People who listen to music at home through a pair of passive loudspeakers need one box that chooses a source, sets the level and drives the speakers. This is a stereo integrated amplifier for a specialist maker. It is a premium product: buyers judge it by the look and feel of its front, while hidden parts should stay economical.

It stands in a living-room shelf bay that is open at the back, or on an open shelf with a disc player on top. The owner uses it by hand or with an infrared handset. The level control must show the true setting whichever was used last. The power button must be easy to find by touch. No fixing may show from straight ahead. One source can come from a home theatre processor that sets its own level. A recorder needs a fixed output and a subwoofer a variable one. Repairers must be able to replace failed power-stage parts singly.

| Need | Target or limit |
|---|---|
| Yearly volume | 3,000 |
| Size, without plugs | 500 wide, 450 deep, 120 mm high at most |
| Mass | 11 kg at most, for one person to lift |
| Output | 60 W a channel into 8 Ω; speakers of 4 to 8 Ω |
| Duty | loud music (average one eighth of full power) without cutting out, room at 25 °C |
| Noise | nothing audible at 1 m with no music |
| Mains | 230 V, IEC 60320 C14 inlet |
| Standby | 0.5 W at most |
| Sources | six stereo, phono plugs |
| Speaker plugs | 4 mm, pairs 19 mm apart |
| Button force | 3 N at most |
| Load on top | 60 N |
| Safety | IEC 62368-1 |

**Design reasoning**

## What 60 watts asks for

60 W into 8 Ω needs a peak of √(2 × 60 × 8) = 31 V. A 30-0-30 V transformer gives rails of about 30 × 1.41 − 1.5 = 41 V. That leaves 10 V for sag, ripple and transistor drops, and I estimate about 72 W before clipping.

Loud music sets the heat. At an eighth of 72 W the peak current is 1.5 A. Each channel then draws 2 × 41 × 1.5 / π = 39 W, delivers 9 W and loses 30 W. Into 4 Ω, an eighth of about 100 W means 2.5 A peaks and a loss of about 53 W.

The other loads are 60 N on the cover, a 2.5 kg transformer on the floor and fingers on the buttons.

## Choices that shape the box

| Question | Chosen | Rejected, and why |
|---|---|---|
| Power stage | class AB, separate transistors | A class D module runs cooler and lighter, but one failed part means replacing the module |
| Cooling | finned sinks inside, no fan | A fan is audible. Fins outside the case put metal at 60 °C or more where hands lift it |
| Sinks at the rear | no, along the right wall | Connectors take 237 mm of the rear's width and two sinks 240 mm, which leaves 23 mm of the 500 mm limit for every gap and both side walls |
| Transformer | toroid lying flat | On edge, its Ø115 plus feet, floor and cover comes to 128 mm, over the 120 mm limit |
| Level control | motor-driven potentiometer | An endless encoder needs a display to show the level |

## Keeping mains, music and heat apart

Mains enters at the rear left, passes the standby board and reaches the toroid at the front left. The phono sockets sit at the rear centre on their own board, whose front edge is 133 mm behind the toroid. The main board fills the middle, with the sinks to its right and the speaker posts behind them.

The potentiometer carries no audio. It tells the controller the level, and an attenuator on the input board sets it. Otherwise the signal would run about 250 mm to the front, past the transformer, and back.

Overall size is 440 × 400 × 100 mm including knob, posts and feet.

## Moving heat without a fan

Each channel has a sink 120 long, 80 high and 58 deep with 12 upright fins. Fins and back face give about 0.106 m². At 8 W/m²K that is 1.2 K/W, so 30 W brings the sink to 25 + 36 = 61 °C.

Thirty-three slots, each 46 × 4 mm, open the floor directly under the fins, about 60 cm² in all, of which the fins' feet cover roughly a quarter. The same pattern repeats in the right wall and the top. The feet lift the floor 11 mm to let air in.

Each channel uses one pair of 15 A transistors. Peaks at 100 W into 4 Ω are √(2 × 100 / 4) = 7 A. A thermistor on each sink lets the controller cut out at about 90 °C. Two brackets tie each sink to the main board, so handling them as a unit doesn't load the soldered leads.

## A bolt that must not touch the cover

The toroid is held by one M6 bolt between rubber pads. If the bolt's top touched the cover, bolt and case would form a shorted turn. The tip stands 16.5 mm below the cover. Treated as an unslotted plate resting on its edges, the 1 mm top sags about 5 mm under 60 N at its centre, so about 11 mm remains. A leaning body can press much harder, and the dented top could then reach the bolt. A polycarbonate shield, Ø110 and 1 mm thick, is therefore bonded under the cover and spans the bolt's tip, its nut and the Ø90 dished washer. Even 800 N on the tip's 18 mm² makes about 45 MPa, and polycarbonate yields at about 60 MPa. The bolt's head sits in a 4 mm raised boss and doesn't hang below the floor.

## A front without screws

The fascia is fixed from behind into blind M3 holes 6.5 mm deep. Its 10 mm section includes a rear ledge that takes the cover's front screws, which saves a separate rail.

The potentiometer's bush is only 9 mm long, so it can't clamp through 10 mm. A Ø55 recess 5 mm deep thins the fascia there, and the Ø52 knob hides the nut. The knob bottoms on the shaft, 1 mm clear of the recess floor.

The six source buttons stand 1 mm out and the power button 4 mm, so a finger can tell them apart. Each cap moves 0.25 mm freely and then 0.25 mm with its switch. A foam ring keeps it forward and quiet. The switch takes 1.6 N, and the foam adds at most 20 kPa × 38 mm² = 0.8 N.

## Materials and processes at 3,000 a year

| Piece | Material | Process, and what it asks |
|---|---|---|
| Fascia | aluminium 6063-T6 | extruded, machined, blasted, anodised; bevels and ledge run the length of the profile; the ledge is then cut back at both ends |
| Knob, buttons | aluminium 6061-T6 | turned from bar, anodised; clearance for the coat |
| Badge | stainless steel 304 | laser cut, polished; one thickness |
| Infrared window | dark polycarbonate | moulded; draft |
| Feet | ABS | moulded, plated; even walls, draft |
| Pads, button cushions | rubber, foam | die cut; flat rings |
| Tray | steel DC01, 1.2 mm | turret punched, folded, zinc plated; stock punches, corner reliefs |
| Rear panel, cover | steel DC01, 1.2 and 1 mm | punched, folded, powder coated; bare earth points |
| Bolt shield | polycarbonate sheet, 1 mm | die cut; a flat disc with an adhesive back |
| Heat sinks | aluminium 6063-T6 | extruded, sawn, drilled, tapped, anodised |
| Boards | FR4 | etched, populated, soldered |

The fascia needs about 1.3 km of profile a year, enough to justify a die. Press tools for the sheet parts would be harder to justify, so they use stock punches.

## Bought parts

I buy the 280 VA toroid, transistors, motor potentiometer, switches, lamps, sockets, posts, fused inlet and fasteners. Four blocks of four phono sockets make eight stereo pairs: six inputs and two outputs. A slide switch at the rear selects the theatre bypass.

## Order of assembly

1. Press standoffs, nuts and earth stud into the tray. Fit the feet, the transformer's bolt and the earth lug.
2. Build the fascia with window, badge, buttons, front board and potentiometer. Screw it to the tray and fit the knob.
3. Screw the transistors and brackets to the sinks and the brackets to the main board, then solder the leads. This way the joints carry no assembly strain.
4. Lower in that unit, then the input and standby boards. Screw all down, then bolt in the toroid.
5. Fit the rear panel with its inlet and posts. Lay the cables, set the idle current and test.
6. Bond the bolt's shield inside the cover, then lower the cover. Its side screws are unevenly spaced, so it fits one way only.

## Check against the brief

| Target | Verdict |
|---|---|
| 3,000 a year, premium cost | processes suit the volume; not costed |
| 500 × 450 × 120 mm | met: 440 × 400 × 100 mm |
| 11 kg | to be weighed with larger sinks and populated boards; about 9.3 kg with the present sinks and bare boards |
| 60 W into 8 Ω | to be tested; about 72 W estimated |
| Loud music at 25 °C | to be tested into 8 Ω, 61 °C estimated; not met into 4 Ω: 25 + 53 × 1.2 = 89 °C is at the edge of the cut-out even before a player shades the slots |
| Silence | no fan; transformer hum to be tested, and hum and hiss from the speakers |
| 230 V, C14 inlet | met: the C14 inlet is rated 250 V and the toroid is wound for 230 V |
| Standby 0.5 W | to be tested once the standby board, still bare in the model, has its parts: a small converter that runs alone while a relay disconnects the toroid |
| Six sources, two outputs, theatre bypass | sockets met: 4 × 4 / 2 = 8 pairs, and a bypass switch; the circuit that makes one output fixed and the other variable must still be designed |
| 4 mm plugs, 19 mm apart | met: 4 mm sockets, 58 − 39 = 19 mm apart |
| Button force 3 N | not shown for every switch: about 2.4 N with one at its nominal 1.6 N, but the stiffest may take only 3 − 0.8 = 2.2 N, which the order to its maker must state |
| Power button found by touch | met: 3 mm further out than the others |
| True level shown | met: hand and motor turn the same shaft |
| No fixing visible from the front | met from straight ahead; the knob's set-screw hole shows from above at low and high settings |
| 60 N on top | to be tested; the bolt stays clear by calculation, but the sinks end only 4.3 mm below the slotted part of the cover |
| Single-part repair | met, though the board must be lifted to reach the joints |
| IEC 62368-1 | to be tested, and the bolt's shield with it under a leaning body's load |

Some weak spots remain. Long sine tests into 4 Ω will end in the thermal cut-out. The toroid is sized for music: two channels of 60 W sine draw about 200 W from the rails in short charging pulses, which suits only short tests. A player on top shades the upper slots, so the case needs the added slots described below. The flat top and floor can dent under a leaning body or in an unpacked drop. The knob's notch is unlit and hard to read from across a room, so for use with the handset it needs a contrasting fill or a light.

## Hot sinks at 4 Ω

The sinks need more surface and the case more slot area that a disc player can't shade, so that 4 Ω speakers can play loud. Heat runs under a player and in a shelf bay have to set both; the sinks will add mass and may take some of the 20 mm of height still free.

The model that follows has neither the larger sinks nor the added slots yet, and both hold up its release. Its boards lack most of their parts too, among them the controller, attenuator and infrared receiver.

design.py (build123d, millimetres) builds the pieces and their assembly, and ends with product, the parts list, where each made piece names the folder of its shop programs. Its other words: bodies: what moves as one, the first standing still; joins: how the copies of a body hold; joints: a tree, each at 0 in the pose drawn; holds_by: the pair that keeps a setting, or hand, or load; stops: copies that meet at the end of a range; followers: pushed along until they touch; springs: their two ends; cables: drawn only; order: each copy with the way it comes from, and how far; show: about six seconds of the product at work; carries: the load of its use; yearly: how many are made in a year; spec: the ratings, loads, sizes and flows of such a product. Part 1 of 2:

FILE: design.py
"""Stereo integrated amplifier. The fascia's face is y = 0."""
from math import radians, tan

from build123d import *


# Fascia; heights are measured from its middle
WIDTH, FASCIA_H, MID_Z, BEVEL_H = 440, 90, 55, 14
FASCIA_T, BEVEL_T = 10, 4
LEDGE_W, LEDGE_L, LEDGE_T, LEDGE_Y = 424, 12, 5, 16.5  # the cover's front edge is screwed down on it
RECESS_D = 55
RECESS_DEPTH, BUSH_HOLE = 5, 7.2
SOURCE_X, POWER_X, EYE_X = (-90, -70, -50, 50, 70, 90), -136, 136
BUTTON_X, BUTTON_Z, BUTTON_HOLE = (POWER_X, *SOURCE_X), -24.5, 6.6
LAMP_X, LAMP_Z, LAMP_HOLE = (POWER_X - 4, POWER_X + 4, *SOURCE_X), -16, 2.2
LAMP_BORE, LAMP_BORE_DEPTH, LAMP_RISE = 4.8, 6, 7  # the bore's cone leads in the lamp, which stands on a spacer
EYE_D = 6.4
EYE_BORE, EYE_BORE_DEPTH, EYE_PLAY, EYE_FLANGE, PIPE_D, PIPE_L = 10, 8, 0.2, 1.2, 4.5, 8.4
GATE_FLAT = 0.8  # a flat on the window's flange keeps the gate's stub off the bore
BADGE_L, BADGE_H, BADGE_R, BADGE_Z, BADGE_GAP = 47, 10, 2, 21, 0.5
BADGE_T, BADGE_DEPTH = 0.8, 1
BLIND_DEPTH = 6.5  # blind M3 holes

# Controls
KNOB_D, KNOB_FACE_D, NOTCH_DEPTH, KNOB_POSE = 52, 40, 2, 147
KNOB_L, KNOB_OUT, KNOB_BEVEL, KNOB_TRAVEL = 22, 18, 4, 300
NUT_ROOM_D, NUT_ROOM_L, SHAFT_D, SHAFT_HOLE_L, SHAFT_FLAT = 16, 4, 6, 14, 1.5  # the shaft bottoms in its hole
SET_Z, SET_L, SET_BORE, SET_BORE_R = 9, 10, 5, 13
BUTTON_D, DISH_R, DISH_DEPTH, BUTTON_EDGE = 6.3, 10, 0.35, 0.2
SOURCE_OUT, POWER_OUT, COLLAR_D, COLLAR_T = 1, 4, 8, 0.75
SWITCH_H, SWITCH_BODY_H, SWITCH_TRAVEL = 5, 3.5, 0.25
CUSHION_D, CUSHION_HOLE, CUSHION_T = 10, 4, 2.5  # foam, squeezed by 30%, keeps each cap forward and off its switch
POT_TAB_X, POT_TAB_HOLE, POT_TAB_DEPTH, POT_DROP = -10, 3, 3, 12.5

# Feet
FOOT_D, FOOT_H, FOOT_X, PAD_D, PAD_T = 44, 8, 163, 25, 3
FOOT_Y, FOOT_WALL, FOOT_WELL, FOOT_RIB, DRAFT = (45, 325), 2, 10, 1, 1
FEET = [(s * FOOT_X, y) for y in FOOT_Y for s in (-1, 1)]

# Sheet case; inner bend radii equal the thickness, heights are measured from the tray's underside
TRAY_Z = PAD_T + FOOT_H
TRAY_T, COVER_T, CASE_W, CASE_H, BACK = 1.2, 1, 434, 85.5, 360
TRAY_END, FLOOR_Z = BACK - TRAY_T, TRAY_Z + TRAY_T
WALL_H, FLANGE, FLANGE_W, TAB_FOOT, CORNER = 79, 13, 400, 6, 5
M3_CLEAR, M4_CLEAR, M6_CLEAR, COLLAR_H = 3.4, 4.5, 6.6, 1.1
SCREW_IN = 8.5  # from a bend's outer face to its screws
TAB_SCREWS = [(s * (CASE_W / 2 - SCREW_IN), z) for s in (-1, 1) for z in (34, 68)]
FRONT_SCREWS = TAB_SCREWS + [(x, SCREW_IN) for x in (-100, 100)]
REAR_SCREWS = TAB_SCREWS + [(x, SCREW_IN) for x in (-110, 6, 120)]
SIDE_Y, SIDE_Z, TOP_X = (40, 165, 330), 20, (-130, 0, 130)  # uneven, so that the cover fits one way only
TOP_SCREWS = [(x, y) for y in (LEDGE_Y, BACK - SCREW_IN) for x in TOP_X]
PANEL_W, COVER_FRONT = 431, FASCIA_T + 0.3
COVER_PLAY, DIMPLE_D = 0.5, 9  # the cover clears the tray's walls and seats on dimples at its screws
VENT_L, VENT_W, VENT_PITCH, VENTS, VENT_X, VENT_Z = 46, 4, 7, 33, 186, 50  # under, beside and over the fins
STANDOFF_HOLE, STANDOFF_L, CLINCH_HOLE, EARTH_AT = 4.2, 12, 5.4, (-195, 325)
TOROID_AT, TOROID_D, TOROID_H, TOROID_HOLE = (-138, 105), 115, 60, 36
BOSS_D, BOSS_H, MAT_D, MAT_T, DISC_T, DISC_DIP = 18, 4, 90, 1.5, 1.2, 8
SHIELD_D, SHIELD_T = 110, 1  # under the cover, it keeps a dented top off the transformer's bolt and washer

# Rear connectors
PHONO_X, PHONO_PITCH, PHONO_RISE, PHONO_HOLE = (-42, -10, 22, 54), 14, 15, 10.5
POSTS, POST_HOLE = [(x, z) for z in (58, 39) for x in (140, 175)], (11, 9)  # pairs 19 apart
INLET_AT, INLET_HOLE, INLET_PITCH = (-165, 48), (27.5, 31.5), 40
BYPASS_X, BYPASS_RISE, BYPASS_THROW, BYPASS_SLOT = 88, 4, 3, (8, 4)

SINK_X, SINK_MID, SINK_W, SINK_H, SINK_BASE = 152, 178, 120, 80, 8
FINS, FIN_PITCH, FIN_L, FIN_ROOT, FIN_TIP = 12, 10, 50, 3, 2
SINK_SCREW_Y, SINK_SCREW_DEPTH = (-35, 35), 12
OUTPUT_Y, SENSOR_Y, DEVICE_Z, BIAS_Z, LEAD_X, INSULATOR_T = (-30, 30), 10, 34, 25, 145, 0.3
BRACKET_Y, BRACKET_Z, BRACKET_W, BRACKET_T = (-50, 50), 20, 8, 1.5  # two brackets tie each sink to the main board
SINK_Y = [SINK_MID + s * (SINK_W / 2 + 1) for s in (-1, 1)]
SINK_TAPS = [(0, BIAS_Z), *[(y, DEVICE_Z) for y in (*OUTPUT_Y, SENSOR_Y)], *[(y, BRACKET_Z) for y in BRACKET_Y]]
SINK_SCREWS = [(SINK_X + SINK_BASE / 2, y + dy) for y in SINK_Y for dy in SINK_SCREW_Y]
BRACKETS = [(LEAD_X, y + dy) for y in SINK_Y for dy in BRACKET_Y]
VENT_Y = [SINK_MID + (i - VENTS // 2) * VENT_PITCH for i in range(VENTS)]

# Boards: corners, screw holes and wire connectors
PCB_T, PCB_HOLE, PCB_R, LEAD_PLAY, SPACER_L = 1.6, 3.2, 2, 0.3, 6
PCB_Z = TRAY_Z + STANDOFF_L
PCB_TOP, FRONT_Y = PCB_Z + PCB_T, FASCIA_T + SPACER_L
STROKE = SPACER_L - COLLAR_T - SWITCH_H + SWITCH_TRAVEL  # a cap's free play and its switch's travel
MAIN_BOX, STANDBY_BOX = ((-65, 62), (150, 294)), ((-205, 215), (-115, 295))
INPUT_BOX = (-100, 296), (106, 355)
FRONT_BOX, FRONT_NOTCH, VOLUME_BOX = ((-146, -30.5), (146, 10)), (30, -14), ((-28, 11), (28, 41))
MAIN_SCREWS = [(x, y) for x in (-57, 42) for y in (70, SINK_MID, 286)]
INPUT_SCREWS = [(x, y) for x in (-93, 99) for y in (303, 344)] + [(-26, 333), (38, 333)]
STANDBY_SCREWS = [(x, y) for x in (-199, -121) for y in (221, 289)]
BOARD_SCREWS = MAIN_SCREWS + INPUT_SCREWS + STANDBY_SCREWS
SPACERS = [(s * x, z) for s in (-1, 1) for x, z in ((60, -8), (113, BUTTON_Z))]
SECONDARY_AT, SPEAKER_AT, LINK_IN_AT = (-45, SINK_MID), (119, SINK_MID), (97, SINK_MID + 15)
PREAMP_AT, CONTROL_AT, LINK_OUT_AT = (-93, 323), (77, 302), (100, 323)
SIGNAL_OUT_AT, SIGNAL_IN_AT = [(91, 315), (91, 330)], [(80, y + 14) for y in SINK_Y]  # right and left
MAINS_AT, PRIMARY_AT, WAKE_AT = (-178, 286), (-178, 224), (-122, 238)
TO_INPUT_AT, TO_STANDBY_AT, TO_VOLUME_AT, VOLUME_AT = (78, 3), (-74, 3), (-46, 3), (-21, 26)
PREAMP_PITCH, POWER_PITCH, MAINS_PITCH = 3.96, 5.08, 7.62  # plug-in terminals
SADDLES, SADDLE_Z = ((-176, 308), (-160, 195), (76, 50)), 46  # they hold both pairs of mains cores and the control cable

# Leads of the soldered units, as diameter and places
SWITCH_LEADS = 0.7, [(-3.25, 2.25), (3.25, 2.25), (-3.25, -2.25), (3.25, -2.25)]
LAMP_LEADS = 0.5, [(-1.27, 0), (1.27, 0)]
OUTPUT_LEADS = 1.1, [(0, 5.45), (0, 0), (0, -5.45)]  # TO-3P
BIAS_LEADS = 0.7, [(0, 2.28), (0, 0), (0, -2.28)]  # TO-126
SENSOR_LEADS = 0.5, [(0, 1.27), (0, -1.27)]
PHONO_LEADS = 1.2, [(-10, -13), (-4, -13), (4, -13), (10, -13), (-7, -7), (7, -7)]
BYPASS_LEADS = 0.7, [(-3, -6.5), (0, -6.5), (3, -6.5)]
POT_LEADS = 1, [(-5, 15), (0, 15), (5, 15), (-4, 27), (4, 27), (-10, 21), (10, 21)]
OUTPUTS = [(LEAD_X, y + dy) for y in SINK_Y for dy in OUTPUT_Y]
BIASES, SENSORS = [(LEAD_X, y) for y in SINK_Y], [(LEAD_X, y + SENSOR_Y) for y in SINK_Y]
PHONOS = [(x, TRAY_END) for x in PHONO_X]
SWITCHES, LAMPS = [(x, BUTTON_Z) for x in BUTTON_X], [(x, LAMP_Z) for x in LAMP_X]

UP = (Align.CENTER, Align.CENTER, Align.MIN)
FROM_LEFT, FROM_BOTTOM = (Align.MIN, Align.CENTER), (Align.CENTER, Align.MIN)


def across(y):
    """The upright plane at depth y, with its normal toward the front."""
    return Plane.XZ.offset(-y)


LEDGE_Z = TRAY_Z + CASE_H - MID_Z


def fascia_section():
    top, tip = FASCIA_H / 2, FASCIA_T + LEDGE_L
    return [(BEVEL_T, -top), (FASCIA_T, -top), (FASCIA_T, LEDGE_Z - LEDGE_T), (tip, LEDGE_Z - LEDGE_T), (tip, LEDGE_Z), (FASCIA_T, LEDGE_Z),
            (FASCIA_T, top), (BEVEL_T, top), (0, top - BEVEL_H), (0, BEVEL_H - top)]


FASCIA_TAPS = SPACERS + [(x, TRAY_Z + z - MID_Z) for x, z in FRONT_SCREWS]


def make_fascia():
    with BuildPart() as fascia:
        with BuildSketch(Plane.YZ):
            Polygon(*fascia_section(), align=None)
        extrude(amount=WIDTH / 2, both=True)
        with BuildSketch(across(FASCIA_T)), GridLocations(WIDTH, 0, 2, 1):  # the ledge stops short of the cover's sides
            Rectangle(WIDTH - LEDGE_W, FASCIA_H)
        extrude(amount=-LEDGE_L, mode=Mode.SUBTRACT)
        with Locations([(x, LEDGE_Y, LEDGE_Z) for x in TOP_X]):
            Hole(1.5, LEDGE_T)
        with BuildSketch(across(0)):
            Circle(RECESS_D / 2)
        extrude(amount=-RECESS_DEPTH, mode=Mode.SUBTRACT)
        with BuildSketch(across(0)), Locations((-WIDTH / 2, BADGE_Z)):
            RectangleRounded(2 * (BADGE_L + BADGE_GAP), BADGE_H + 2 * BADGE_GAP, BADGE_R + BADGE_GAP)
        extrude(amount=-BADGE_DEPTH, mode=Mode.SUBTRACT)
        for places, d, depth in ((SWITCHES, BUTTON_HOLE, FASCIA_T), ([(0, 0)], BUSH_HOLE, FASCIA_T),
                                 (LAMPS, LAMP_HOLE, FASCIA_T), (LAMPS, LAMP_BORE, LAMP_BORE_DEPTH),
                                 ([(EYE_X, BUTTON_Z)], EYE_D, FASCIA_T), ([(EYE_X, BUTTON_Z)], EYE_BORE, EYE_BORE_DEPTH),
                                 ([(POT_TAB_X, 0)], POT_TAB_HOLE, POT_TAB_DEPTH), (FASCIA_TAPS, 3, BLIND_DEPTH)):
            with BuildSketch(across(FASCIA_T)), Locations(places):
                Circle(d / 2)
            extrude(amount=depth, mode=Mode.SUBTRACT)
        with Locations(across(FASCIA_T - LAMP_BORE_DEPTH)), Locations(LAMPS):
            Cone(LAMP_BORE / 2, 0, LAMP_BORE / 2 / tan(radians(59)), align=UP, mode=Mode.SUBTRACT)
    return fascia.part


def make_badge():
    with BuildPart() as badge:
        with BuildSketch() as plate:
            Rectangle(BADGE_L, BADGE_H, align=FROM_LEFT)
            fillet(plate.vertices().group_by(Axis.X)[-1], BADGE_R)
        extrude(amount=BADGE_T)
    return badge.part


def make_knob():
    r = KNOB_D / 2
    with BuildPart() as knob:
        Cylinder(r, KNOB_L, align=UP)
        chamfer(knob.edges().sort_by(Axis.Z)[-1], r - KNOB_FACE_D / 2, KNOB_BEVEL, reference=knob.faces().sort_by(Axis.Z)[-1])
        Cylinder(NUT_ROOM_D / 2, NUT_ROOM_L, align=UP, mode=Mode.SUBTRACT)
        Cylinder(SHAFT_D / 2, SHAFT_HOLE_L, align=UP, mode=Mode.SUBTRACT)
        with BuildSketch():  # index notch
            Polygon((0, r - NOTCH_DEPTH), (NOTCH_DEPTH, r), (-NOTCH_DEPTH, r), align=None)
        extrude(amount=KNOB_L, mode=Mode.SUBTRACT)
        with Locations(across(-r)), Locations((0, SET_Z)):  # M4 set screw
            CounterBoreHole(2, SET_BORE / 2, r - SET_BORE_R, r)
    return knob.part


def button(out):
    with BuildPart() as cap:
        Cylinder(BUTTON_D / 2, FASCIA_T + out, align=UP)
        chamfer(cap.edges().sort_by(Axis.Z)[-1], BUTTON_EDGE)
        with Locations((0, 0, -COLLAR_T)):
            Cylinder(COLLAR_D / 2, COLLAR_T, align=UP)
        with Locations((0, 0, FASCIA_T + out - DISH_DEPTH + DISH_R)):
            Sphere(DISH_R, mode=Mode.SUBTRACT)
    return cap.part


def make_source_button():
    return button(SOURCE_OUT)


def make_power_button():
    return button(POWER_OUT)


def make_cushion():
    with BuildPart() as cushion:
        Cylinder(CUSHION_D / 2, CUSHION_T, align=UP)
        Hole(CUSHION_HOLE / 2)
    return cushion.part


def make_window():
    """A solid light pipe from the lens to the receiver; its flange is bonded in the fascia's bore."""
    r, flange_r, pipe_r, w = (EYE_D - EYE_PLAY) / 2, EYE_BORE / 2 - EYE_PLAY, PIPE_D / 2, EYE_FLANGE
    lens_r, lens_h, nose, slope = 2.4, 0.8, FASCIA_T - EYE_BORE_DEPTH - 0.4, tan(radians(DRAFT))
    with BuildPart() as window:
        with BuildSketch(Plane.XZ) as section:
            with BuildLine():
                Polyline((0, nose + lens_h), (0, -PIPE_L), (pipe_r - PIPE_L * slope, -PIPE_L), (pipe_r, -w), (flange_r, -w),
                         (flange_r - w * slope, 0), (r, 0), (r - nose * slope, nose), (lens_r, nose))
                TangentArc((0, nose + lens_h), (lens_r, nose), tangent=(1, 0))
            make_face()
            fillet(section.vertices().sort_by_distance((pipe_r, -w, 0))[0], 0.4)
        revolve(axis=Axis.Z)
        split(bisect_by=Plane((flange_r - GATE_FLAT, 0, -w), z_dir=(-1, 0, -slope)))
    return window.part


def make_foot():
    r, well, w, h, lean = FOOT_D / 2, FOOT_WELL / 2, FOOT_WALL, FOOT_H, FOOT_H * tan(radians(DRAFT))
    with BuildPart() as foot:
        with BuildSketch(Plane.XZ):
            Polygon((well, 0), (r - lean, 0), (r, h), (M4_CLEAR / 2, h), (M4_CLEAR / 2, h - w), (well - lean, h - w), align=None)
        revolve(axis=Axis.Z)
        fillet(foot.edges().group_by(Axis.Z)[0].sort_by(SortBy.RADIUS)[-1], 0.5)
        with BuildSketch(Plane.XY.offset(h)) as pockets:  # cored out between six ribs
            Circle(r - w)
            Circle(well + w - lean, mode=Mode.SUBTRACT)
            with PolarLocations(r / 2, 6):
                Rectangle(r, FOOT_RIB, mode=Mode.SUBTRACT)
            fillet(pockets.vertices(), 0.7)
        extrude(amount=h - w, dir=(0, 0, -1), taper=DRAFT, mode=Mode.SUBTRACT)
        fillet(foot.edges().filter_by_position(Axis.Z, w - 0.01, w + 0.01), w / 4)
        fillet(foot.edges().filter_by(GeomType.CIRCLE).filter_by_position(Axis.Z, h - w - 0.01, h - w + 0.01).sort_by(SortBy.RADIUS)[-1], w / 4)
    return foot.part


def make_foot_pad():
    with BuildPart() as pad:
        Cylinder(PAD_D / 2, PAD_T, align=UP)
        Hole(FOOT_WELL / 2)
    return pad.part


def channel(w, h, t):
    """A folded U, w x h outside, that stands on the x axis."""
    with BuildSketch(mode=Mode.PRIVATE) as u:
        with Locations((0, h)):
            RectangleRounded(w, 2 * h, 2 * t)
            RectangleRounded(w - 2 * t, 2 * h - 2 * t, t, mode=Mode.SUBTRACT)
        Rectangle(w, h, align=FROM_BOTTOM, mode=Mode.INTERSECT)
    return u.sketch


def tapped_collar():
    """A drawn M3 collar on a sheet whose outer face is z = 0, and its hole."""
    return Cylinder((3 + TRAY_T) / 2, TRAY_T + COLLAR_H, align=UP), Cylinder(1.5, TRAY_T + COLLAR_H, align=UP)


def wall_vents():
    """Upright slots through the right side of the case."""
    with BuildPart(mode=Mode.PRIVATE) as slots:
        with BuildSketch(Plane.YZ.offset(CASE_W / 2)), Locations([(y, VENT_Z) for y in VENT_Y]):
            SlotOverall(VENT_L, VENT_W, rotation=90)
        extrude(amount=2 * TRAY_T, both=True)
    return slots.part


def make_tray():
    t, depth, mid = TRAY_T, TRAY_END - FASCIA_T, (TRAY_END + FASCIA_T) / 2
    collar, thread = tapped_collar()
    collars = [Plane((x, TRAY_END, z), z_dir=(0, -1, 0)) for x, z in REAR_SCREWS]
    collars += [Plane((s * CASE_W / 2, y, SIDE_Z), z_dir=(-s, 0, 0)) for s in (-1, 1) for y in SIDE_Y]
    with BuildPart() as tray:
        with BuildSketch(across(mid)):  # floor and side walls
            add(channel(CASE_W, WALL_H, t))
        extrude(amount=depth / 2 - CORNER, both=True)
        with BuildSketch(Plane.YZ), Locations((mid, 0)):  # front and rear flanges
            add(channel(depth, FLANGE, t))
        extrude(amount=FLANGE_W / 2, both=True)
        with BuildSketch(Plane.XY.offset(TAB_FOOT)), Locations((0, mid)), PolarLocations(CASE_W / 2, 2):  # corner tabs
            add(channel(depth, FLANGE, t), rotation=90)
        extrude(amount=WALL_H - TAB_FOOT)
        with Locations((*TOROID_AT, t)):  # the boss that hides the transformer bolt's head
            Cone(BOSS_D / 2 + BOSS_H, BOSS_D / 2, BOSS_H, align=UP)
        with Locations(TOROID_AT):
            Cone(BOSS_D / 2 + BOSS_H, BOSS_D / 2, BOSS_H, align=UP, mode=Mode.SUBTRACT)
        with BuildSketch():
            for places, d in ((BOARD_SCREWS, STANDOFF_HOLE), (FEET, CLINCH_HOLE), (SINK_SCREWS, M4_CLEAR),
                              ([EARTH_AT], 4), ([TOROID_AT], M6_CLEAR)):
                with Locations(places):
                    Circle(d / 2)
            with Locations([(VENT_X, y) for y in VENT_Y]):
                SlotOverall(VENT_L, VENT_W)
        extrude(amount=t + BOSS_H, mode=Mode.SUBTRACT)
        add(wall_vents(), mode=Mode.SUBTRACT)
        with BuildSketch(across(FASCIA_T)), Locations(FRONT_SCREWS):
            Circle(M3_CLEAR / 2)
        extrude(amount=-t, mode=Mode.SUBTRACT)
        with Locations(collars):
            add(collar)
            add(thread, mode=Mode.SUBTRACT)
    return tray.part


PHONO_Z, BYPASS_Z = PCB_TOP - TRAY_Z + PHONO_RISE, PCB_TOP - TRAY_Z + BYPASS_RISE
PHONO_SOCKETS = [(x + i * PHONO_PITCH / 2, PHONO_Z + j * PHONO_PITCH / 2) for x in PHONO_X for i in (-1, 1) for j in (-1, 1)]
INLET_SCREWS = [(INLET_AT[0] + s * INLET_PITCH / 2, INLET_AT[1]) for s in (-1, 1)]


def make_rear_panel():
    t = TRAY_T
    collar, thread = tapped_collar()
    collars = [Plane((x, -SCREW_IN, CASE_H), z_dir=(0, 0, -1)) for x in TOP_X]
    collars += [Plane((x, 0, z), z_dir=(0, -1, 0)) for x, z in INLET_SCREWS]
    with BuildPart() as panel:
        with BuildSketch(Plane.YZ):
            add(channel(2 * CASE_H, FLANGE, t), rotation=90)
            Rectangle(2 * FLANGE, CASE_H, align=FROM_BOTTOM, mode=Mode.INTERSECT)
        extrude(amount=PANEL_W / 2, both=True)
        with BuildSketch(across(0)):
            with Locations(REAR_SCREWS + [(x, PHONO_Z) for x in PHONO_X]):
                Circle(M3_CLEAR / 2)
            with Locations(PHONO_SOCKETS):
                Circle(PHONO_HOLE / 2)
            with Locations(POSTS):
                SlotOverall(*POST_HOLE)
            with Locations(INLET_AT):
                RectangleRounded(*INLET_HOLE, 2)
            with Locations((BYPASS_X, BYPASS_Z)):
                Rectangle(*BYPASS_SLOT)
        extrude(amount=t, mode=Mode.SUBTRACT)
        with Locations(collars):
            add(collar)
            add(thread, mode=Mode.SUBTRACT)
    return panel.part

def make_cover():
    t, inside = COVER_T, CASE_W / 2 + COVER_PLAY
    with BuildPart() as cover:
        with BuildSketch(across(BACK)), Locations((0, CASE_H + t)):
            add(channel(2 * (inside + t), CASE_H + t, t), rotation=180)
        extrude(amount=BACK - COVER_FRONT)
        for x, mode in ((inside, Mode.ADD), (inside + t, Mode.SUBTRACT)):
            with Locations([Plane((s * x, y, SIDE_Z), z_dir=(-s, 0, 0)) for s in (-1, 1) for y in SIDE_Y]):
                Cone(DIMPLE_D / 2 + COVER_PLAY, DIMPLE_D / 2, COVER_PLAY, align=UP, mode=mode)
        add(wall_vents(), mode=Mode.SUBTRACT)
        with BuildSketch(Plane.XY.offset(CASE_H)):
            with Locations([(VENT_X, y) for y in VENT_Y]):
                SlotOverall(VENT_L, VENT_W)
            with Locations(TOP_SCREWS):
                Circle(M3_CLEAR / 2)
        extrude(amount=t, mode=Mode.SUBTRACT)
        with BuildSketch(Plane.YZ), Locations([(y, SIDE_Z) for y in SIDE_Y]):
            Circle(M3_CLEAR / 2)
        extrude(amount=CASE_W, both=True, mode=Mode.SUBTRACT)
    return cover.part


def make_bolt_shield():
    with BuildPart() as shield:
        Cylinder(SHIELD_D / 2, SHIELD_T, align=UP)
    return shield.part

def sink_section():
    with BuildSketch(mode=Mode.PRIVATE) as section:
        Rectangle(SINK_BASE, SINK_W, align=FROM_LEFT)
        with Locations((SINK_BASE, 0)), GridLocations(0, FIN_PITCH, 1, FINS):
            Polygon((0, -FIN_ROOT / 2), (FIN_L, -FIN_TIP / 2), (FIN_L, FIN_TIP / 2), (0, FIN_ROOT / 2), align=None)
        fillet(section.vertices().group_by(Axis.X)[1].sort_by(Axis.Y)[1:-1], 2)
        fillet(section.vertices().group_by(Axis.X)[-1], 0.8)
    return section.sketch


def make_heat_sink():
    with BuildPart() as sink:
        extrude(sink_section(), amount=SINK_H)
        with BuildSketch(), Locations([(SINK_BASE / 2, y) for y in SINK_SCREW_Y]):
            Circle(2)
        extrude(amount=SINK_SCREW_DEPTH, mode=Mode.SUBTRACT)
        with BuildSketch(Plane.YZ), Locations(SINK_TAPS):
            Circle(1.5)
        extrude(amount=SINK_BASE + 1, mode=Mode.SUBTRACT)
    return sink.part


def board(box, screws, units, notch=None):
    """A bare board with its screw holes and the holes for the leads of the soldered units."""
    (x0, y0), (x1, y1) = box
    with BuildPart() as pcb:
        with BuildSketch() as outline:
            with Locations(((x0 + x1) / 2, (y0 + y1) / 2)):
                Rectangle(x1 - x0, y1 - y0)
            if notch:
                with Locations((0, notch[1])):
                    Rectangle(notch[0], y1 - y0, align=FROM_BOTTOM, mode=Mode.SUBTRACT)
            fillet(outline.vertices(), PCB_R)
            for place in screws:
                with Locations(place):
                    Circle(PCB_HOLE / 2, mode=Mode.SUBTRACT)
            for places, (d, pins) in units:
                with Locations(places), Locations(pins):
                    Circle((d + LEAD_PLAY) / 2, mode=Mode.SUBTRACT)
        extrude(amount=PCB_T)
    return pcb.part


def make_main_board():
    return board(MAIN_BOX, MAIN_SCREWS + BRACKETS, [(OUTPUTS, OUTPUT_LEADS), (BIASES, BIAS_LEADS), (SENSORS, SENSOR_LEADS)])


def make_input_board():
    return board(INPUT_BOX, INPUT_SCREWS, [(PHONOS, PHONO_LEADS), ([(BYPASS_X, TRAY_END)], BYPASS_LEADS)])


def make_front_board():
    return board(FRONT_BOX, SPACERS, [(SWITCHES, SWITCH_LEADS), (LAMPS, LAMP_LEADS)], FRONT_NOTCH)


def make_volume_board():
    return board(VOLUME_BOX, [], [([(0, 0)], POT_LEADS)])


def make_standby_board():
    return board(STANDBY_BOX, STANDBY_SCREWS, [])


def leads(pattern, top=0.5):
    d, pins = pattern
    with BuildPart(mode=Mode.PRIVATE) as wires, Locations((0, 0, -PCB_T - 1)), Locations(pins):
        Cylinder(d / 2, PCB_T + 1 + top, align=UP)
    return wires.part


def turned(*points):
    with BuildPart(mode=Mode.PRIVATE) as part:
        with BuildSketch(Plane.XZ):
            Polygon(*points, align=None)
        revolve(axis=Axis.Z)
    return part.part


def ring(outer, inner, h):
    return turned((inner / 2, 0), (outer / 2, 0), (outer / 2, h), (inner / 2, h))


def screw(d, length, head_d, head_h, top_d):
    brim = head_h * (0.45 if top_d > head_d / 2 else 0.15)
    return turned((0, -length), (0.4 * d, -length), (d / 2, 0.12 * d - length), (d / 2, 0), (head_d / 2, 0), (head_d / 2, brim),
                  (top_d / 2, head_h), (0, head_h))


def nut(d, flats, h):
    with BuildPart(mode=Mode.PRIVATE) as part:
        with BuildSketch():
            RegularPolygon(flats / 2, 6, major_radius=False)
            Circle(d / 2, mode=Mode.SUBTRACT)
        extrude(amount=h)
    return part.part


def make_toroid_bolt():
    with BuildPart() as bolt:
        add(nut(6, 10, 4))
        with Locations((0, 0, -65)):
            Cylinder(3, 69, align=UP)
    return bolt.part


def make_toroid():
    with BuildPart() as toroid:
        add(ring(TOROID_D, TOROID_HOLE, TOROID_H))
        fillet(toroid.edges().filter_by(GeomType.CIRCLE), 8)
    return toroid.part


def make_toroid_disc():
    t, dip = DISC_T, DISC_DIP
    return turned((M6_CLEAR / 2, -dip), (10, -dip), (17, 0), (MAT_D / 2, 0), (MAT_D / 2, t), (16.5, t), (9.5, t - dip), (M6_CLEAR / 2, t - dip))


# Thick, wide, high, top to hole; as formed, the leads are 14.4 long (TO-3P, sold 20) and 13.2 (TO-126, sold 15.5)
OUTPUT_BODY, BIAS_BODY, SENSOR_BODY = (4.8, 15.6, 20, 5), (2.7, 7.8, 11, 3.8), (3, 7, 15, 3.5)
SINK_DROP, SINK_BACK = PCB_TOP - FLOOR_Z, SINK_X - LEAD_X


def on_sink(body, pattern, z, pad=INSULATOR_T):
    """A leaded part that is screwed to the sink, z above the sink's foot."""
    (t, w, h, hole), (d, pins), back = body, pattern, SINK_BACK - pad
    foot = z - SINK_DROP + hole - h
    with BuildPart() as device:
        with Locations((back - t / 2, 0, foot)):
            Box(t, w, h, align=UP)
        with Locations(Plane.YZ), Locations((0, z - SINK_DROP)):
            Hole(1.6)
        add(leads(pattern, foot - 2))
        with Locations(pins):  # cranked leads
            with Locations((-d / 2, 0, foot - 2.5)):
                Box(back - 1.5 + d, d, d, align=(Align.MIN, Align.CENTER, Align.MIN))
            with Locations((back - 1.5, 0, foot - 2.5)):
                Box(d, d, 3, align=UP)
    return device.part


def insulator(body):
    _, w, h, hole = body
    with BuildPart() as pad:
        with BuildSketch(Plane.YZ):
            with Locations((0, hole - h / 2)):
                Rectangle(w + 4, h + 4)
            Circle(1.6, mode=Mode.SUBTRACT)
        extrude(amount=-INSULATOR_T)
    return pad.part


def make_bracket():
    t, toe, rise = BRACKET_T, -BRACKET_W / 2, BRACKET_Z - SINK_DROP
    with BuildPart() as bracket:
        with BuildSketch(Plane.XZ):
            Polygon((toe, 0), (SINK_BACK, 0), (SINK_BACK, rise - toe), (SINK_BACK - t, rise - toe), (SINK_BACK - t, t), (toe, t), align=None)
        extrude(amount=BRACKET_W / 2, both=True)
        Hole(1.5)
        with Locations(Plane.YZ), Locations((0, rise)):
            Hole(M3_CLEAR / 2)
    return bracket.part


def make_switch():
    with BuildPart() as switch:
        Box(6, 6, SWITCH_BODY_H, align=UP)
        with Locations((0, 0, SWITCH_BODY_H)):
            Hole(1.8, 1.5 + SWITCH_TRAVEL)
        add(leads(SWITCH_LEADS, 2))
    return switch.part


def make_switch_stem():
    return turned((0, 2), (1.75, 2), (1.75, SWITCH_H), (0, SWITCH_H))


def make_lamp():
    with BuildPart() as lamp:
        with Locations((0, 0, LAMP_RISE)):
            add(turned((0, 0), (1.9, 0), (1.9, 4), (1, 4), (1, 8.5), (0, 8.5)))
        add(leads(LAMP_LEADS, LAMP_RISE + 0.5))
    return lamp.part


def make_lamp_spacer():
    with BuildPart() as spacer:
        Cylinder(2, LAMP_RISE, align=UP)
        with Locations(LAMP_LEADS[1]):
            Hole((LAMP_LEADS[0] + LEAD_PLAY) / 2)
    return spacer.part


def make_pot():
    with BuildPart() as pot:
        with Locations((0, 15, POT_DROP)):
            Box(24, 30, 2 * POT_DROP)
        with Locations(across(0)), Locations((0, POT_DROP)):
            Cylinder(3.5, 9, align=UP)  # M7 x 0.75 bush
            with Locations((POT_TAB_X, 0)):
                Cylinder(1.4, 2, align=UP)
            with Locations((0, 0, -50)):  # motor
                Cylinder(12, 20, align=UP)
            with Locations((0, 0, -10)):
                Cylinder(SHAFT_D / 2, 19, align=UP, mode=Mode.SUBTRACT)
        add(leads(POT_LEADS))
    return pot.part


def make_pot_shaft():
    with BuildPart() as shaft:
        with Locations((0, 0, -10)):
            Cylinder(SHAFT_D / 2 - 0.02, 30, align=UP)
        chamfer(shaft.edges().sort_by(Axis.Z)[-1], 0.6)
        with Locations((0, -SHAFT_FLAT - 2, 11)):
            Box(SHAFT_D, 4, 9, align=UP, mode=Mode.SUBTRACT)
    return shaft.part


def make_phono_block():
    with BuildPart() as block:
        with Locations((0, -7.5, PHONO_RISE)):
            Box(30, 15, 2 * PHONO_RISE)
        with Locations(Plane((0, 0, PHONO_RISE), x_dir=(1, 0, 0), z_dir=(0, 1, 0))):
            Hole(1.1, 10)
            with GridLocations(PHONO_PITCH, PHONO_PITCH, 2, 2):
                add(ring(8.3, 3.3, 9.5))  # RCA socket, IEC 60603-14
        add(leads(PHONO_LEADS))
    return block.part


def make_bypass_switch():
    with BuildPart() as switch:
        with Locations((0, -4.5, BYPASS_RISE)):
            Box(12, 7, 2 * BYPASS_RISE)
        with Locations((0, -3, BYPASS_RISE)):
            Box(3 + BYPASS_THROW, 4, 3.1, mode=Mode.SUBTRACT)
        add(leads(BYPASS_LEADS))
    return switch.part


def make_post():
    with BuildPart() as post:
        add(turned((0, -16), (2, -16), (2, 0), (8, 0), (8, 5), (4, 5), (4, 7), (7, 7), (7, 20), (5, 22), (2, 22), (2, 4), (0, 4)))  # 4 mm socket
        with BuildSketch():
            SlotOverall(POST_HOLE[0] - 0.2, POST_HOLE[1] - 0.2)
        extrude(amount=0.2 - TRAY_T)
    return post.part


INLET_TABS = (-7, 3), (7, 3), (0, 7)  # live, neutral, earth


def make_inlet():
    w, h = INLET_HOLE[0] - 0.4, INLET_HOLE[1] - 0.4
    with BuildPart() as inlet:
        with BuildSketch():
            RectangleRounded(INLET_PITCH + 8, h + 3, 4)
            with GridLocations(INLET_PITCH, 0, 2, 1):
                Circle(M3_CLEAR / 2, mode=Mode.SUBTRACT)
        extrude(amount=3)
        with BuildSketch():
            RectangleRounded(w, h, 2)
        extrude(amount=-20)
        with BuildSketch(Plane.XY.offset(3)) as mouth:  # IEC 60320 C14
            with Locations((0, 5)):
                Rectangle(24, 16)
            chamfer(mouth.vertices().group_by(Axis.Y)[-1], 4.5)
            with Locations(INLET_TABS):
                Rectangle(2, 4, mode=Mode.SUBTRACT)
        extrude(amount=-17, mode=Mode.SUBTRACT)
        with Locations((0, -10, 3)):  # fuse drawer
            Box(24, 8, 1, align=UP)
        with Locations((0, 0, -28)), Locations(INLET_TABS):
            Box(0.8, 4.8, 8, align=UP)
    return inlet.part


def make_earth_lug():
    with BuildPart() as lug:
        add(ring(8, 4.3, 0.8))
        with Locations((0, 9, 0)):
            Box(4, 12, 0.8, align=UP)
    return lug.part


def make_saddle():
    with BuildPart() as saddle:
        Box(19, 19, 2, align=UP)
        with BuildSketch(Plane.XZ), Locations((0, 20.5)):
            RectangleRounded(12, 39, 3)
            RectangleRounded(9, 36, 1.5, mode=Mode.SUBTRACT)
        extrude(amount=2.5, both=True)
    return saddle.part


def front(x, y, z):
    """On a front-facing plane; z from the fascia's middle."""
    return Pos(x, y, MID_Z + z) * Rot(90, 0, 0)


def rear(x, y, z):
    """On a rear-facing plane; z from the tray's underside."""
    return Pos(x, y, TRAY_Z + z) * Rot(90, 180, 0)


KNOB_Y, POT_Z = KNOB_L - KNOB_OUT, MID_Z - POT_DROP
DISC_Z = FLOOR_Z + TOROID_H + 2 * MAT_T

if __name__ == "__main__":
    pan_6, pan_8, pan_10, pan_12 = (screw(3, length, 5.6, 2.4, 3.2) for length in (6, 8, 10, 12))
    foot_screw, sink_screw = (screw(4, length, 8, 3.1, 4.4) for length in (6, 8))
    case_screw, tapping_screw = screw(3, 6, 5.7, 1.65, 2.3), screw(2.9, 9.5, 5.6, 2.4, 3.2)
    wave_washer, toothed_washer, cushion, saddle = ring(7, 3.2, 0.5), ring(8, 4.3, 0.8), make_cushion(), make_saddle()
    cap_screw = turned((0, -6), (1.5, -6), (1.5, 0), (2.75, 0), (2.75, 3), (0, 3))
    set_screw = turned((0, -SET_L), (1.5, -SET_L), (2, 0.5 - SET_L), (2, 0), (0, 0))
    clinch_nut = turned((2, -0.9), (2.7, -0.9), (2.7, 0), (3.95, 0), (3.95, 2), (2, 2))
    standoff, spacer, post_bush = ring(STANDOFF_HOLE, 3, STANDOFF_L), ring(6, 3.2, SPACER_L), ring(14, 4.2, 3)
    mat, m4_nut, slider = ring(MAT_D, TOROID_HOLE, MAT_T), nut(4, 7, 3.2), Box(3, 10, 3)
    foot, foot_pad, sink, source_button = make_foot(), make_foot_pad(), make_heat_sink(), make_source_button()
    switch, stem, lamp, phono_block, post = make_switch(), make_switch_stem(), make_lamp(), make_phono_block(), make_post()
    output, bias = on_sink(OUTPUT_BODY, OUTPUT_LEADS, DEVICE_Z), on_sink(BIAS_BODY, BIAS_LEADS, BIAS_Z)
    sensor, bracket, lamp_spacer = on_sink(SENSOR_BODY, SENSOR_LEADS, DEVICE_Z, 0), make_bracket(), make_lamp_spacer()
    output_pad, bias_pad = insulator(OUTPUT_BODY), insulator(BIAS_BODY)
    under, pose = Rot(180, 0, 0), Rot(0, 0, KNOB_POSE)
    output_seats, bias_seats, sensor_seats, bracket_seats = (
        [Pos(SINK_X - grip, y, FLOOR_Z + z) * Rot(0, -90, 0) for _, y in places]
        for places, grip, z in ((OUTPUTS, INSULATOR_T + OUTPUT_BODY[0], DEVICE_Z), (BIASES, INSULATOR_T + BIAS_BODY[0], BIAS_Z),
                                (SENSORS, SENSOR_BODY[0], DEVICE_Z), (BRACKETS, BRACKET_T, BRACKET_Z)))
    assembly = Compound(children=[
        Pos(0, 0, TRAY_Z) * make_tray(),  # Tray-1
        Pos(0, BACK, TRAY_Z) * make_rear_panel(),  # Rear panel-1
        Pos(0, 0, TRAY_Z) * make_cover(),  # Cover-1
        Pos(*TOROID_AT, TRAY_Z + CASE_H - SHIELD_T) * make_bolt_shield(),  # Bolt shield-1
        Pos(0, 0, MID_Z) * make_fascia(),  # Fascia-1
        front(-WIDTH / 2, BADGE_DEPTH, BADGE_Z) * make_badge(),  # Badge-1
        front(EYE_X, FASCIA_T - EYE_BORE_DEPTH, BUTTON_Z) * make_window(),  # Infrared window-1
        front(0, KNOB_Y, 0) * pose * make_knob(),  # Knob-1
        front(0, KNOB_Y, 0) * pose * Pos(0, -SHAFT_FLAT - SET_L, SET_Z) * Rot(90, 0, 0) * set_screw,  # Set screw-1
        front(POWER_X, FASCIA_T, BUTTON_Z) * make_power_button(),  # Power button-1
        *[front(x, FASCIA_T, BUTTON_Z) * source_button for x in SOURCE_X],  # Source button
        *[Pos(x, y, PAD_T) * foot for x, y in FEET],  # Foot
        *[Pos(x, y) * foot_pad for x, y in FEET],  # Foot pad
        *[Pos(x, y, TRAY_Z - FOOT_WALL) * under * foot_screw for x, y in FEET],  # Foot screw
        *[Pos(x, y, FLOOR_Z) * clinch_nut for x, y in FEET],  # Clinch nut
        *[Pos(x, y, TRAY_Z) * standoff for x, y in BOARD_SCREWS],  # Standoff
        *[Pos(x, y, PCB_TOP) * pan_6 for x, y in BOARD_SCREWS],  # Board screw
        Pos(0, 0, PCB_Z) * make_main_board(),  # Main board-1
        Pos(0, 0, PCB_Z) * make_input_board(),  # Input board-1
        Pos(0, 0, PCB_Z) * make_standby_board(),  # Standby board-1
        front(0, FRONT_Y + PCB_T, 0) * make_front_board(),  # Front board-1
        Pos(0, FASCIA_T, POT_Z - PCB_T) * make_volume_board(),  # Volume board-1
        *[front(x, FRONT_Y, z) * switch for x, z in SWITCHES],  # Tactile switch
        *[front(x, FRONT_Y, z) * stem for x, z in SWITCHES],  # Switch stem
        *[front(x, FRONT_Y - SWITCH_BODY_H, z) * cushion for x, z in SWITCHES],  # Button cushion
        *[front(x, FRONT_Y, z) * lamp for x, z in LAMPS],  # LED
        *[front(x, FRONT_Y, z) * lamp_spacer for x, z in LAMPS],  # LED spacer
        *[front(x, FRONT_Y, z) * spacer for x, z in SPACERS],  # Spacer
        *[front(x, FRONT_Y + PCB_T, z) * under * pan_12 for x, z in SPACERS],  # Front board screw
        Pos(0, FASCIA_T, POT_Z) * make_pot(),  # Potentiometer-1
        front(0, FASCIA_T, 0) * pose * make_pot_shaft(),  # Potentiometer shaft-1
        front(0, RECESS_DEPTH, 0) * ring(12, 7.2, 0.5),  # Bush washer-1
        front(0, RECESS_DEPTH - 0.5, 0) * nut(7, 10, 2),  # Bush nut-1
        *[rear(x, FASCIA_T + TRAY_T, z) * cap_screw for x, z in FRONT_SCREWS],  # Fascia screw
        *[Pos(SINK_X, y, FLOOR_Z) * sink for y in SINK_Y],  # Heat sink
        *[Pos(x, y, TRAY_Z) * under * sink_screw for x, y in SINK_SCREWS],  # Sink screw
        *[Pos(x, y, PCB_TOP) * output for x, y in OUTPUTS[::2]],  # NPN output transistor
        *[Pos(x, y, PCB_TOP) * output for x, y in OUTPUTS[1::2]],  # PNP output transistor
        *[Pos(x, y, PCB_TOP) * bias for x, y in BIASES],  # Bias transistor
        *[Pos(SINK_X, y, FLOOR_Z + DEVICE_Z) * output_pad for x, y in OUTPUTS],  # Output insulator
        *[Pos(SINK_X, y, FLOOR_Z + BIAS_Z) * bias_pad for x, y in BIASES],  # Bias insulator
        *[seat * wave_washer for seat in output_seats + bias_seats],  # Spring washer
        *[seat * Pos(0, 0, 0.5) * pan_12 for seat in output_seats],  # Output screw
        *[seat * Pos(0, 0, 0.5) * pan_10 for seat in bias_seats],  # Bias screw
        *[Pos(x, y, PCB_TOP) * sensor for x, y in SENSORS],  # Thermistor
        *[seat * pan_10 for seat in sensor_seats],  # Thermistor screw
        *[Pos(x, y, PCB_TOP) * bracket for x, y in BRACKETS],  # Sink bracket
        *[seat * pan_6 for seat in bracket_seats + [Pos(x, y, PCB_Z) * under for x, y in BRACKETS]],  # Bracket screw
        *[Pos(x, y, PCB_TOP) * phono_block for x, y in PHONOS],  # Phono block
        *[rear(x, BACK, PHONO_Z) * tapping_screw for x in PHONO_X],  # Phono screw
        Pos(BYPASS_X, TRAY_END, PCB_TOP) * make_bypass_switch(),  # Bypass switch-1
        Pos(BYPASS_X - BYPASS_THROW / 2, TRAY_END, TRAY_Z + BYPASS_Z) * slider,  # Bypass slider-1
        *[rear(x, BACK, z) * post for x, z in POSTS[:2]],  # Red binding post
        *[rear(x, BACK, z) * post for x, z in POSTS[2:]],  # Black binding post
        *[rear(x, TRAY_END, z) * under * post_bush for x, z in POSTS],  # Post bush
        *[rear(x, TRAY_END - 3, z) * under * toothed_washer for x, z in POSTS],  # Post washer
        *[rear(x, TRAY_END - 3.8, z) * under * m4_nut for x, z in POSTS],  # Post nut

        rear(INLET_AT[0], BACK, INLET_AT[1]) * make_inlet(),  # Mains inlet-1
        *[rear(x, BACK + 3, z) * pan_8 for x, z in INLET_SCREWS],  # Inlet screw
        *[rear(x, BACK, z) * case_screw for x, z in REAR_SCREWS],  # Panel screw
        Pos(*EARTH_AT, TRAY_Z) * Cylinder(2, 12, align=UP),  # Earth stud-1
        Pos(*EARTH_AT, FLOOR_Z) * toothed_washer,  # Earth washer-1
        Pos(*EARTH_AT, FLOOR_Z + 0.8) * make_earth_lug(),  # Earth lug-1
        Pos(*EARTH_AT, FLOOR_Z + 1.6) * m4_nut,  # Earth nut-1
        Pos(*TOROID_AT, FLOOR_Z + MAT_T) * make_toroid(),  # Transformer-1
        *[Pos(*TOROID_AT, z) * mat for z in (FLOOR_Z, DISC_Z - MAT_T)],  # Transformer mat
        Pos(*TOROID_AT, DISC_Z) * make_toroid_disc(),  # Dished washer-1
        Pos(*TOROID_AT, TRAY_Z + BOSS_H) * under * make_toroid_bolt(),  # Transformer bolt-1
        Pos(*TOROID_AT, FLOOR_Z + BOSS_H) * nut(6, 10, 5.2),  # Boss nut-1
        Pos(*TOROID_AT, DISC_Z + DISC_T - DISC_DIP) * nut(6, 10, 7),  # Transformer nut-1
        *[Pos(s * (CASE_W / 2 + COVER_T), y, TRAY_Z + SIDE_Z) * Rot(0, s * 90, 0) * case_screw for s in (-1, 1) for y in SIDE_Y],  # Side screw
        *[Pos(x, y, TRAY_Z + CASE_H + COVER_T) * case_screw for x, y in TOP_SCREWS],  # Top screw
        *[Pos(x, y, FLOOR_Z) * saddle for x, y in SADDLES],  # Wire saddle
    ])


def copies(name, count):
    return [f"{name}-{i + 1}" for i in range(count)]

def put(names, way, travel=30):
    return {"put": names, "from": way, "travel": travel}


def thread(d, pitch, start, end, male=False):
    return {"male": male, "d": d, "pitch": pitch, "from": start, "to": end}


def wire(d, colour, *points):
    return {"d": d, "finish": f"{colour} plastic", "through": [["frame", at, way] for at, way in points]}


def in_saddle(n, aside=0):
    return SADDLES[n][0] + aside, SADDLES[n][1], SADDLE_Z


def channel_steps(n):
    """Transistors, thermistor and brackets are screwed to their sink before their leads go into the board."""
    pair = lambda name, first=0: [f"{name}-{first + 2 * n - 1}", f"{name}-{first + 2 * n}"]
    return [{"group": f"channel {n}", "steps": [
        {"put": [f"Heat sink-{n}"]}, put([*pair("Output insulator"), f"Bias insulator-{n}"], LEFT),
        put(DEVICES[n - 1::2] + pair("Sink bracket"), LEFT), put([*pair("Spring washer"), f"Spring washer-{4 + n}"], LEFT),
        put([*pair("Output screw"), *pair("Bracket screw"), f"Bias screw-{n}", f"Thermistor screw-{n}"], LEFT)]},
        put([f"@channel {n}"], ABOVE), put(pair("Bracket screw", 4), BELOW)]


ABOVE, BELOW, FORE, AFT, LEFT, RIGHT = (0, 0, 1), (0, 0, -1), (0, -1, 0), (0, 1, 0), (-1, 0, 0), (1, 0, 0)
CAPS, STEMS, TACTILES = ["Power button-1", *copies("Source button", 6)], copies("Switch stem", 7), copies("Tactile switch", 7)
CUSHIONS, STANDOFFS = copies("Button cushion", 7), copies("Standoff", len(BOARD_SCREWS))
KEYS = ["power", *[f"source {i + 1}" for i in range(6)]]
DEVICES = copies("NPN output transistor", 2) + copies("PNP output transistor", 2) + copies("Bias transistor", 2) + copies("Thermistor", 2)
CASE_PAINT = "#bdbdba paint"
MOTOR_POT, TACTILE, SLIDE = "motor potentiometer 10k linear, 5 V, with slip clutch", "tactile switch 6 x 6 x 5, 1.6 N", "slide switch SPDT, right angle"

inlet_tabs = [(INLET_AT[0] - x, BACK - 28, TRAY_Z + INLET_AT[1] + z) for x, z in INLET_TABS]
toroid_side, toroid_back = TOROID_AT[0] + TOROID_D / 2, TOROID_AT[1] + TOROID_D / 2
front_back = FRONT_Y + PCB_T
# Cables end in plugs on the boards, push-on tags at the inlet and solder at the posts; these are not drawn
wiring = [
    *[wire(2.4, colour, (tab, FORE), (in_saddle(0, 1.2 * s), FORE), ((MAINS_AT[0] + s * MAINS_PITCH / 2, MAINS_AT[1], PCB_TOP), BELOW))
      for colour, tab, s in zip(("brown", "blue"), inlet_tabs, (1, -1))],
    wire(2.6, "green", (inlet_tabs[2], FORE), ((-180, 322, 72), LEFT), ((EARTH_AT[0], EARTH_AT[1] + 13, FLOOR_Z + 1.6), BELOW)),
    *[wire(2.4, colour, ((PRIMARY_AT[0] + s * MAINS_PITCH / 2, PRIMARY_AT[1], PCB_TOP), ABOVE), (in_saddle(1, 1.2 * s), FORE),
           ((TOROID_AT[0] + 2 * s, toroid_back, 55), FORE))
      for colour, s in (("brown", 1), ("blue", -1))],
    *[wire(2.6, colour, ((toroid_side, TOROID_AT[1], 45 - 3 * i), RIGHT), ((SECONDARY_AT[0], SECONDARY_AT[1] + i * POWER_PITCH, PCB_TOP), BELOW))
      for i, colour in ((-1, "red"), (0, "black"), (1, "red"))],
    *[wire(1.6, colour, ((TOROID_AT[0], toroid_back, 32 + 2 * i), AFT), ((-95 + 2 * i, 250, 45), AFT), ((PREAMP_AT[0], PREAMP_AT[1] + i * PREAMP_PITCH, PCB_TOP), BELOW))
      for i, colour in ((-1, "yellow"), (0, "black"), (1, "yellow"))],
    wire(4, "grey", ((*LINK_OUT_AT, PCB_TOP), ABOVE), ((100, 280, 56), FORE), ((*LINK_IN_AT, PCB_TOP), BELOW)),
    *[wire(3, colour, ((*start, PCB_TOP), ABOVE), ((x, 280, 56), FORE), ((*end, PCB_TOP), BELOW))  # a screened lead to each power stage
      for colour, start, x, end in zip(("red", "white"), SIGNAL_OUT_AT, (88, 82), SIGNAL_IN_AT)],
    *[wire(2.8, colour, ((SPEAKER_AT[0], SPEAKER_AT[1] + i * POWER_PITCH, PCB_TOP), ABOVE), ((125 + 2 * i, 300, 62), AFT), ((x, BACK - 16, TRAY_Z + z), AFT))
      for (x, z), colour, i in zip(POSTS, ("red", "red", "black", "black"), (-1.5, 1.5, -0.5, 0.5))],
    wire(5, "grey", ((TO_INPUT_AT[0], front_back, MID_Z + TO_INPUT_AT[1]), AFT), (in_saddle(2), AFT), ((70, 260, 58), AFT), ((*CONTROL_AT, PCB_TOP), BELOW)),
    wire(3, "grey", ((TO_STANDBY_AT[0], front_back, MID_Z + TO_STANDBY_AT[1]), AFT), ((-72, 105, 78), AFT), ((*WAKE_AT, PCB_TOP), BELOW)),
    wire(3.5, "grey", ((TO_VOLUME_AT[0], front_back, MID_Z + TO_VOLUME_AT[1]), AFT), ((VOLUME_AT[0], FASCIA_T + VOLUME_AT[1], POT_Z), BELOW)),
]

product = {
    "name": "Stereo integrated amplifier",
    "yearly": 3000,
    "pieces": {
        "Fascia": {"folder": "fascia", "material": "aluminium 6063-T6", "finish": "aluminium"},
        "Badge": {"folder": "badge", "material": "stainless steel 304", "finish": "chrome"},
        "Knob": {"folder": "knob", "material": "aluminium 6061-T6", "finish": "aluminium"},
        "Source button": {"folder": "source_button", "material": "aluminium 6061-T6", "finish": "aluminium"},
        "Power button": {"folder": "power_button", "material": "aluminium 6061-T6", "finish": "aluminium"},
        "Infrared window": {"folder": "window", "material": "PC", "finish": "#1c1416 plastic"},
        "Button cushion": {"folder": "cushion", "material": "foam", "finish": "black rubber"},
        "Foot": {"folder": "foot", "material": "ABS", "finish": "chrome"},
        "Foot pad": {"folder": "foot_pad", "material": "rubber", "finish": "black rubber"},
        "Tray": {"folder": "tray", "material": "steel DC01", "finish": "zinc steel"},
        "Rear panel": {"folder": "rear_panel", "material": "steel DC01", "finish": CASE_PAINT},
        "Cover": {"folder": "cover", "material": "steel DC01", "finish": CASE_PAINT},
        "Bolt shield": {"folder": "bolt_shield", "material": "PC", "finish": "white plastic"},
        "Heat sink": {"folder": "heat_sink", "material": "aluminium 6063-T6", "finish": "black aluminium"},
        "Main board": {"folder": "main_board", "material": "FR4", "finish": "green plastic"},
        "Input board": {"folder": "input_board", "material": "FR4", "finish": "green plastic"},
        "Front board": {"folder": "front_board", "material": "FR4", "finish": "green plastic"},
        "Volume board": {"folder": "volume_board", "material": "FR4", "finish": "green plastic"},
        "Standby board": {"folder": "standby_board", "material": "FR4", "finish": "green plastic"},
        "Transformer": {"bought": "toroidal transformer 280 VA, 230 V to 30-0-30 V and 16-0-16 V, with thermal fuse",
                        "material": "copper", "finish": "white plastic", "grams": 2500},  # copper on a steel core, under film
        "Transformer mat": {"bought": "toroid mounting pad 90 x 1.5", "material": "rubber", "finish": "black rubber"},
        "Dished washer": {"bought": "toroid mounting washer 90", "material": "steel DC01", "finish": "zinc steel"},
        "Transformer bolt": {"bought": "ISO4017 M6x65"},
        "Boss nut": {"bought": "ISO4032 M6"},
        "Transformer nut": {"bought": "ISO7040 M6"},
        "NPN output transistor": {"bought": "transistor NJW0281G, TO-3P, 250 V 15 A 150 W", "finish": "black plastic", "grams": 6},
        "PNP output transistor": {"bought": "transistor NJW0302G, TO-3P, 250 V 15 A 150 W", "finish": "black plastic", "grams": 6},
        "Bias transistor": {"bought": "transistor BD139, TO-126", "finish": "black plastic", "grams": 1},
        "Thermistor": {"bought": "NTC thermistor 10k, insulated, with M3 lug and 40 mm leads", "finish": "black plastic", "grams": 1},
        "Sink bracket": {"bought": "board mounting bracket, one leg tapped M3", "material": "steel DC01", "finish": "zinc steel",
                         "threads": [thread(3, 0.5, (0, 0, 0), (0, 0, BRACKET_T))]},
        "Output insulator": {"bought": "thermal pad TO-3P", "material": "silicone", "finish": "grey rubber"},
        "Bias insulator": {"bought": "thermal pad TO-126", "material": "silicone", "finish": "grey rubber"},
        "Potentiometer": {"bought": MOTOR_POT, "finish": "zinc steel", "grams": 60, "threads": [thread(7, 0.75, (0, 0, POT_DROP), (0, -9, POT_DROP), True)]},
        "Potentiometer shaft": {"bought": MOTOR_POT, "finish": "aluminium", "grams": 2},
        "Bush washer": {"bought": "washer 7.2 x 12 x 0.5", "finish": "zinc steel"},
        "Bush nut": {"bought": "panel nut M7 x 0.75", "finish": "zinc steel", "threads": [thread(7, 0.75, (0, 0, 0), (0, 0, 2))]},
        "Tactile switch": {"bought": TACTILE, "finish": "black plastic", "grams": 0.3},
        "Switch stem": {"bought": TACTILE, "finish": "black plastic", "grams": 0.05},
        "LED": {"bought": "LED 2 mm tower, blue, tinted, 3 V 5 mA", "finish": "#2b3040 plastic", "grams": 0.2},
        "LED spacer": {"bought": "LED spacer 4 x 7", "material": "PA6", "finish": "black plastic"},
        # Sockets, posts and inlet are brass contacts in plastic, each drawn as one solid
        "Phono block": {"bought": "RCA socket block 2 x 2, board mount", "material": "ABS", "finish": "black plastic", "grams": 14},
        "Bypass switch": {"bought": SLIDE, "finish": "zinc steel", "grams": 1},
        "Bypass slider": {"bought": SLIDE, "finish": "black plastic", "grams": 0.1},
        **{f"{colour} binding post": {"bought": f"insulated binding post 4 mm, 30 A, solder end, {colour.lower()}", "finish": f"{colour.lower()} plastic", "grams": 18,
                                      "threads": [thread(4, 0.7, (0, 0, -2), (0, 0, -16), True)]} for colour in ("Red", "Black")},
        "Post bush": {"bought": "insulating bush for a 4 mm binding post", "material": "PA6", "finish": "black plastic"},
        "Mains inlet": {"bought": "IEC 60320 C14 inlet 250 V 10 A with fuse T3.15 A", "finish": "black plastic", "grams": 20},
        "Earth stud": {"bought": "STUD M4x12"},
        **{name: {"bought": "toothed lock washer DIN 6798 A4.3", "finish": "zinc steel"} for name in ("Earth washer", "Post washer")},
        "Spring washer": {"bought": "DIN137 M3"},
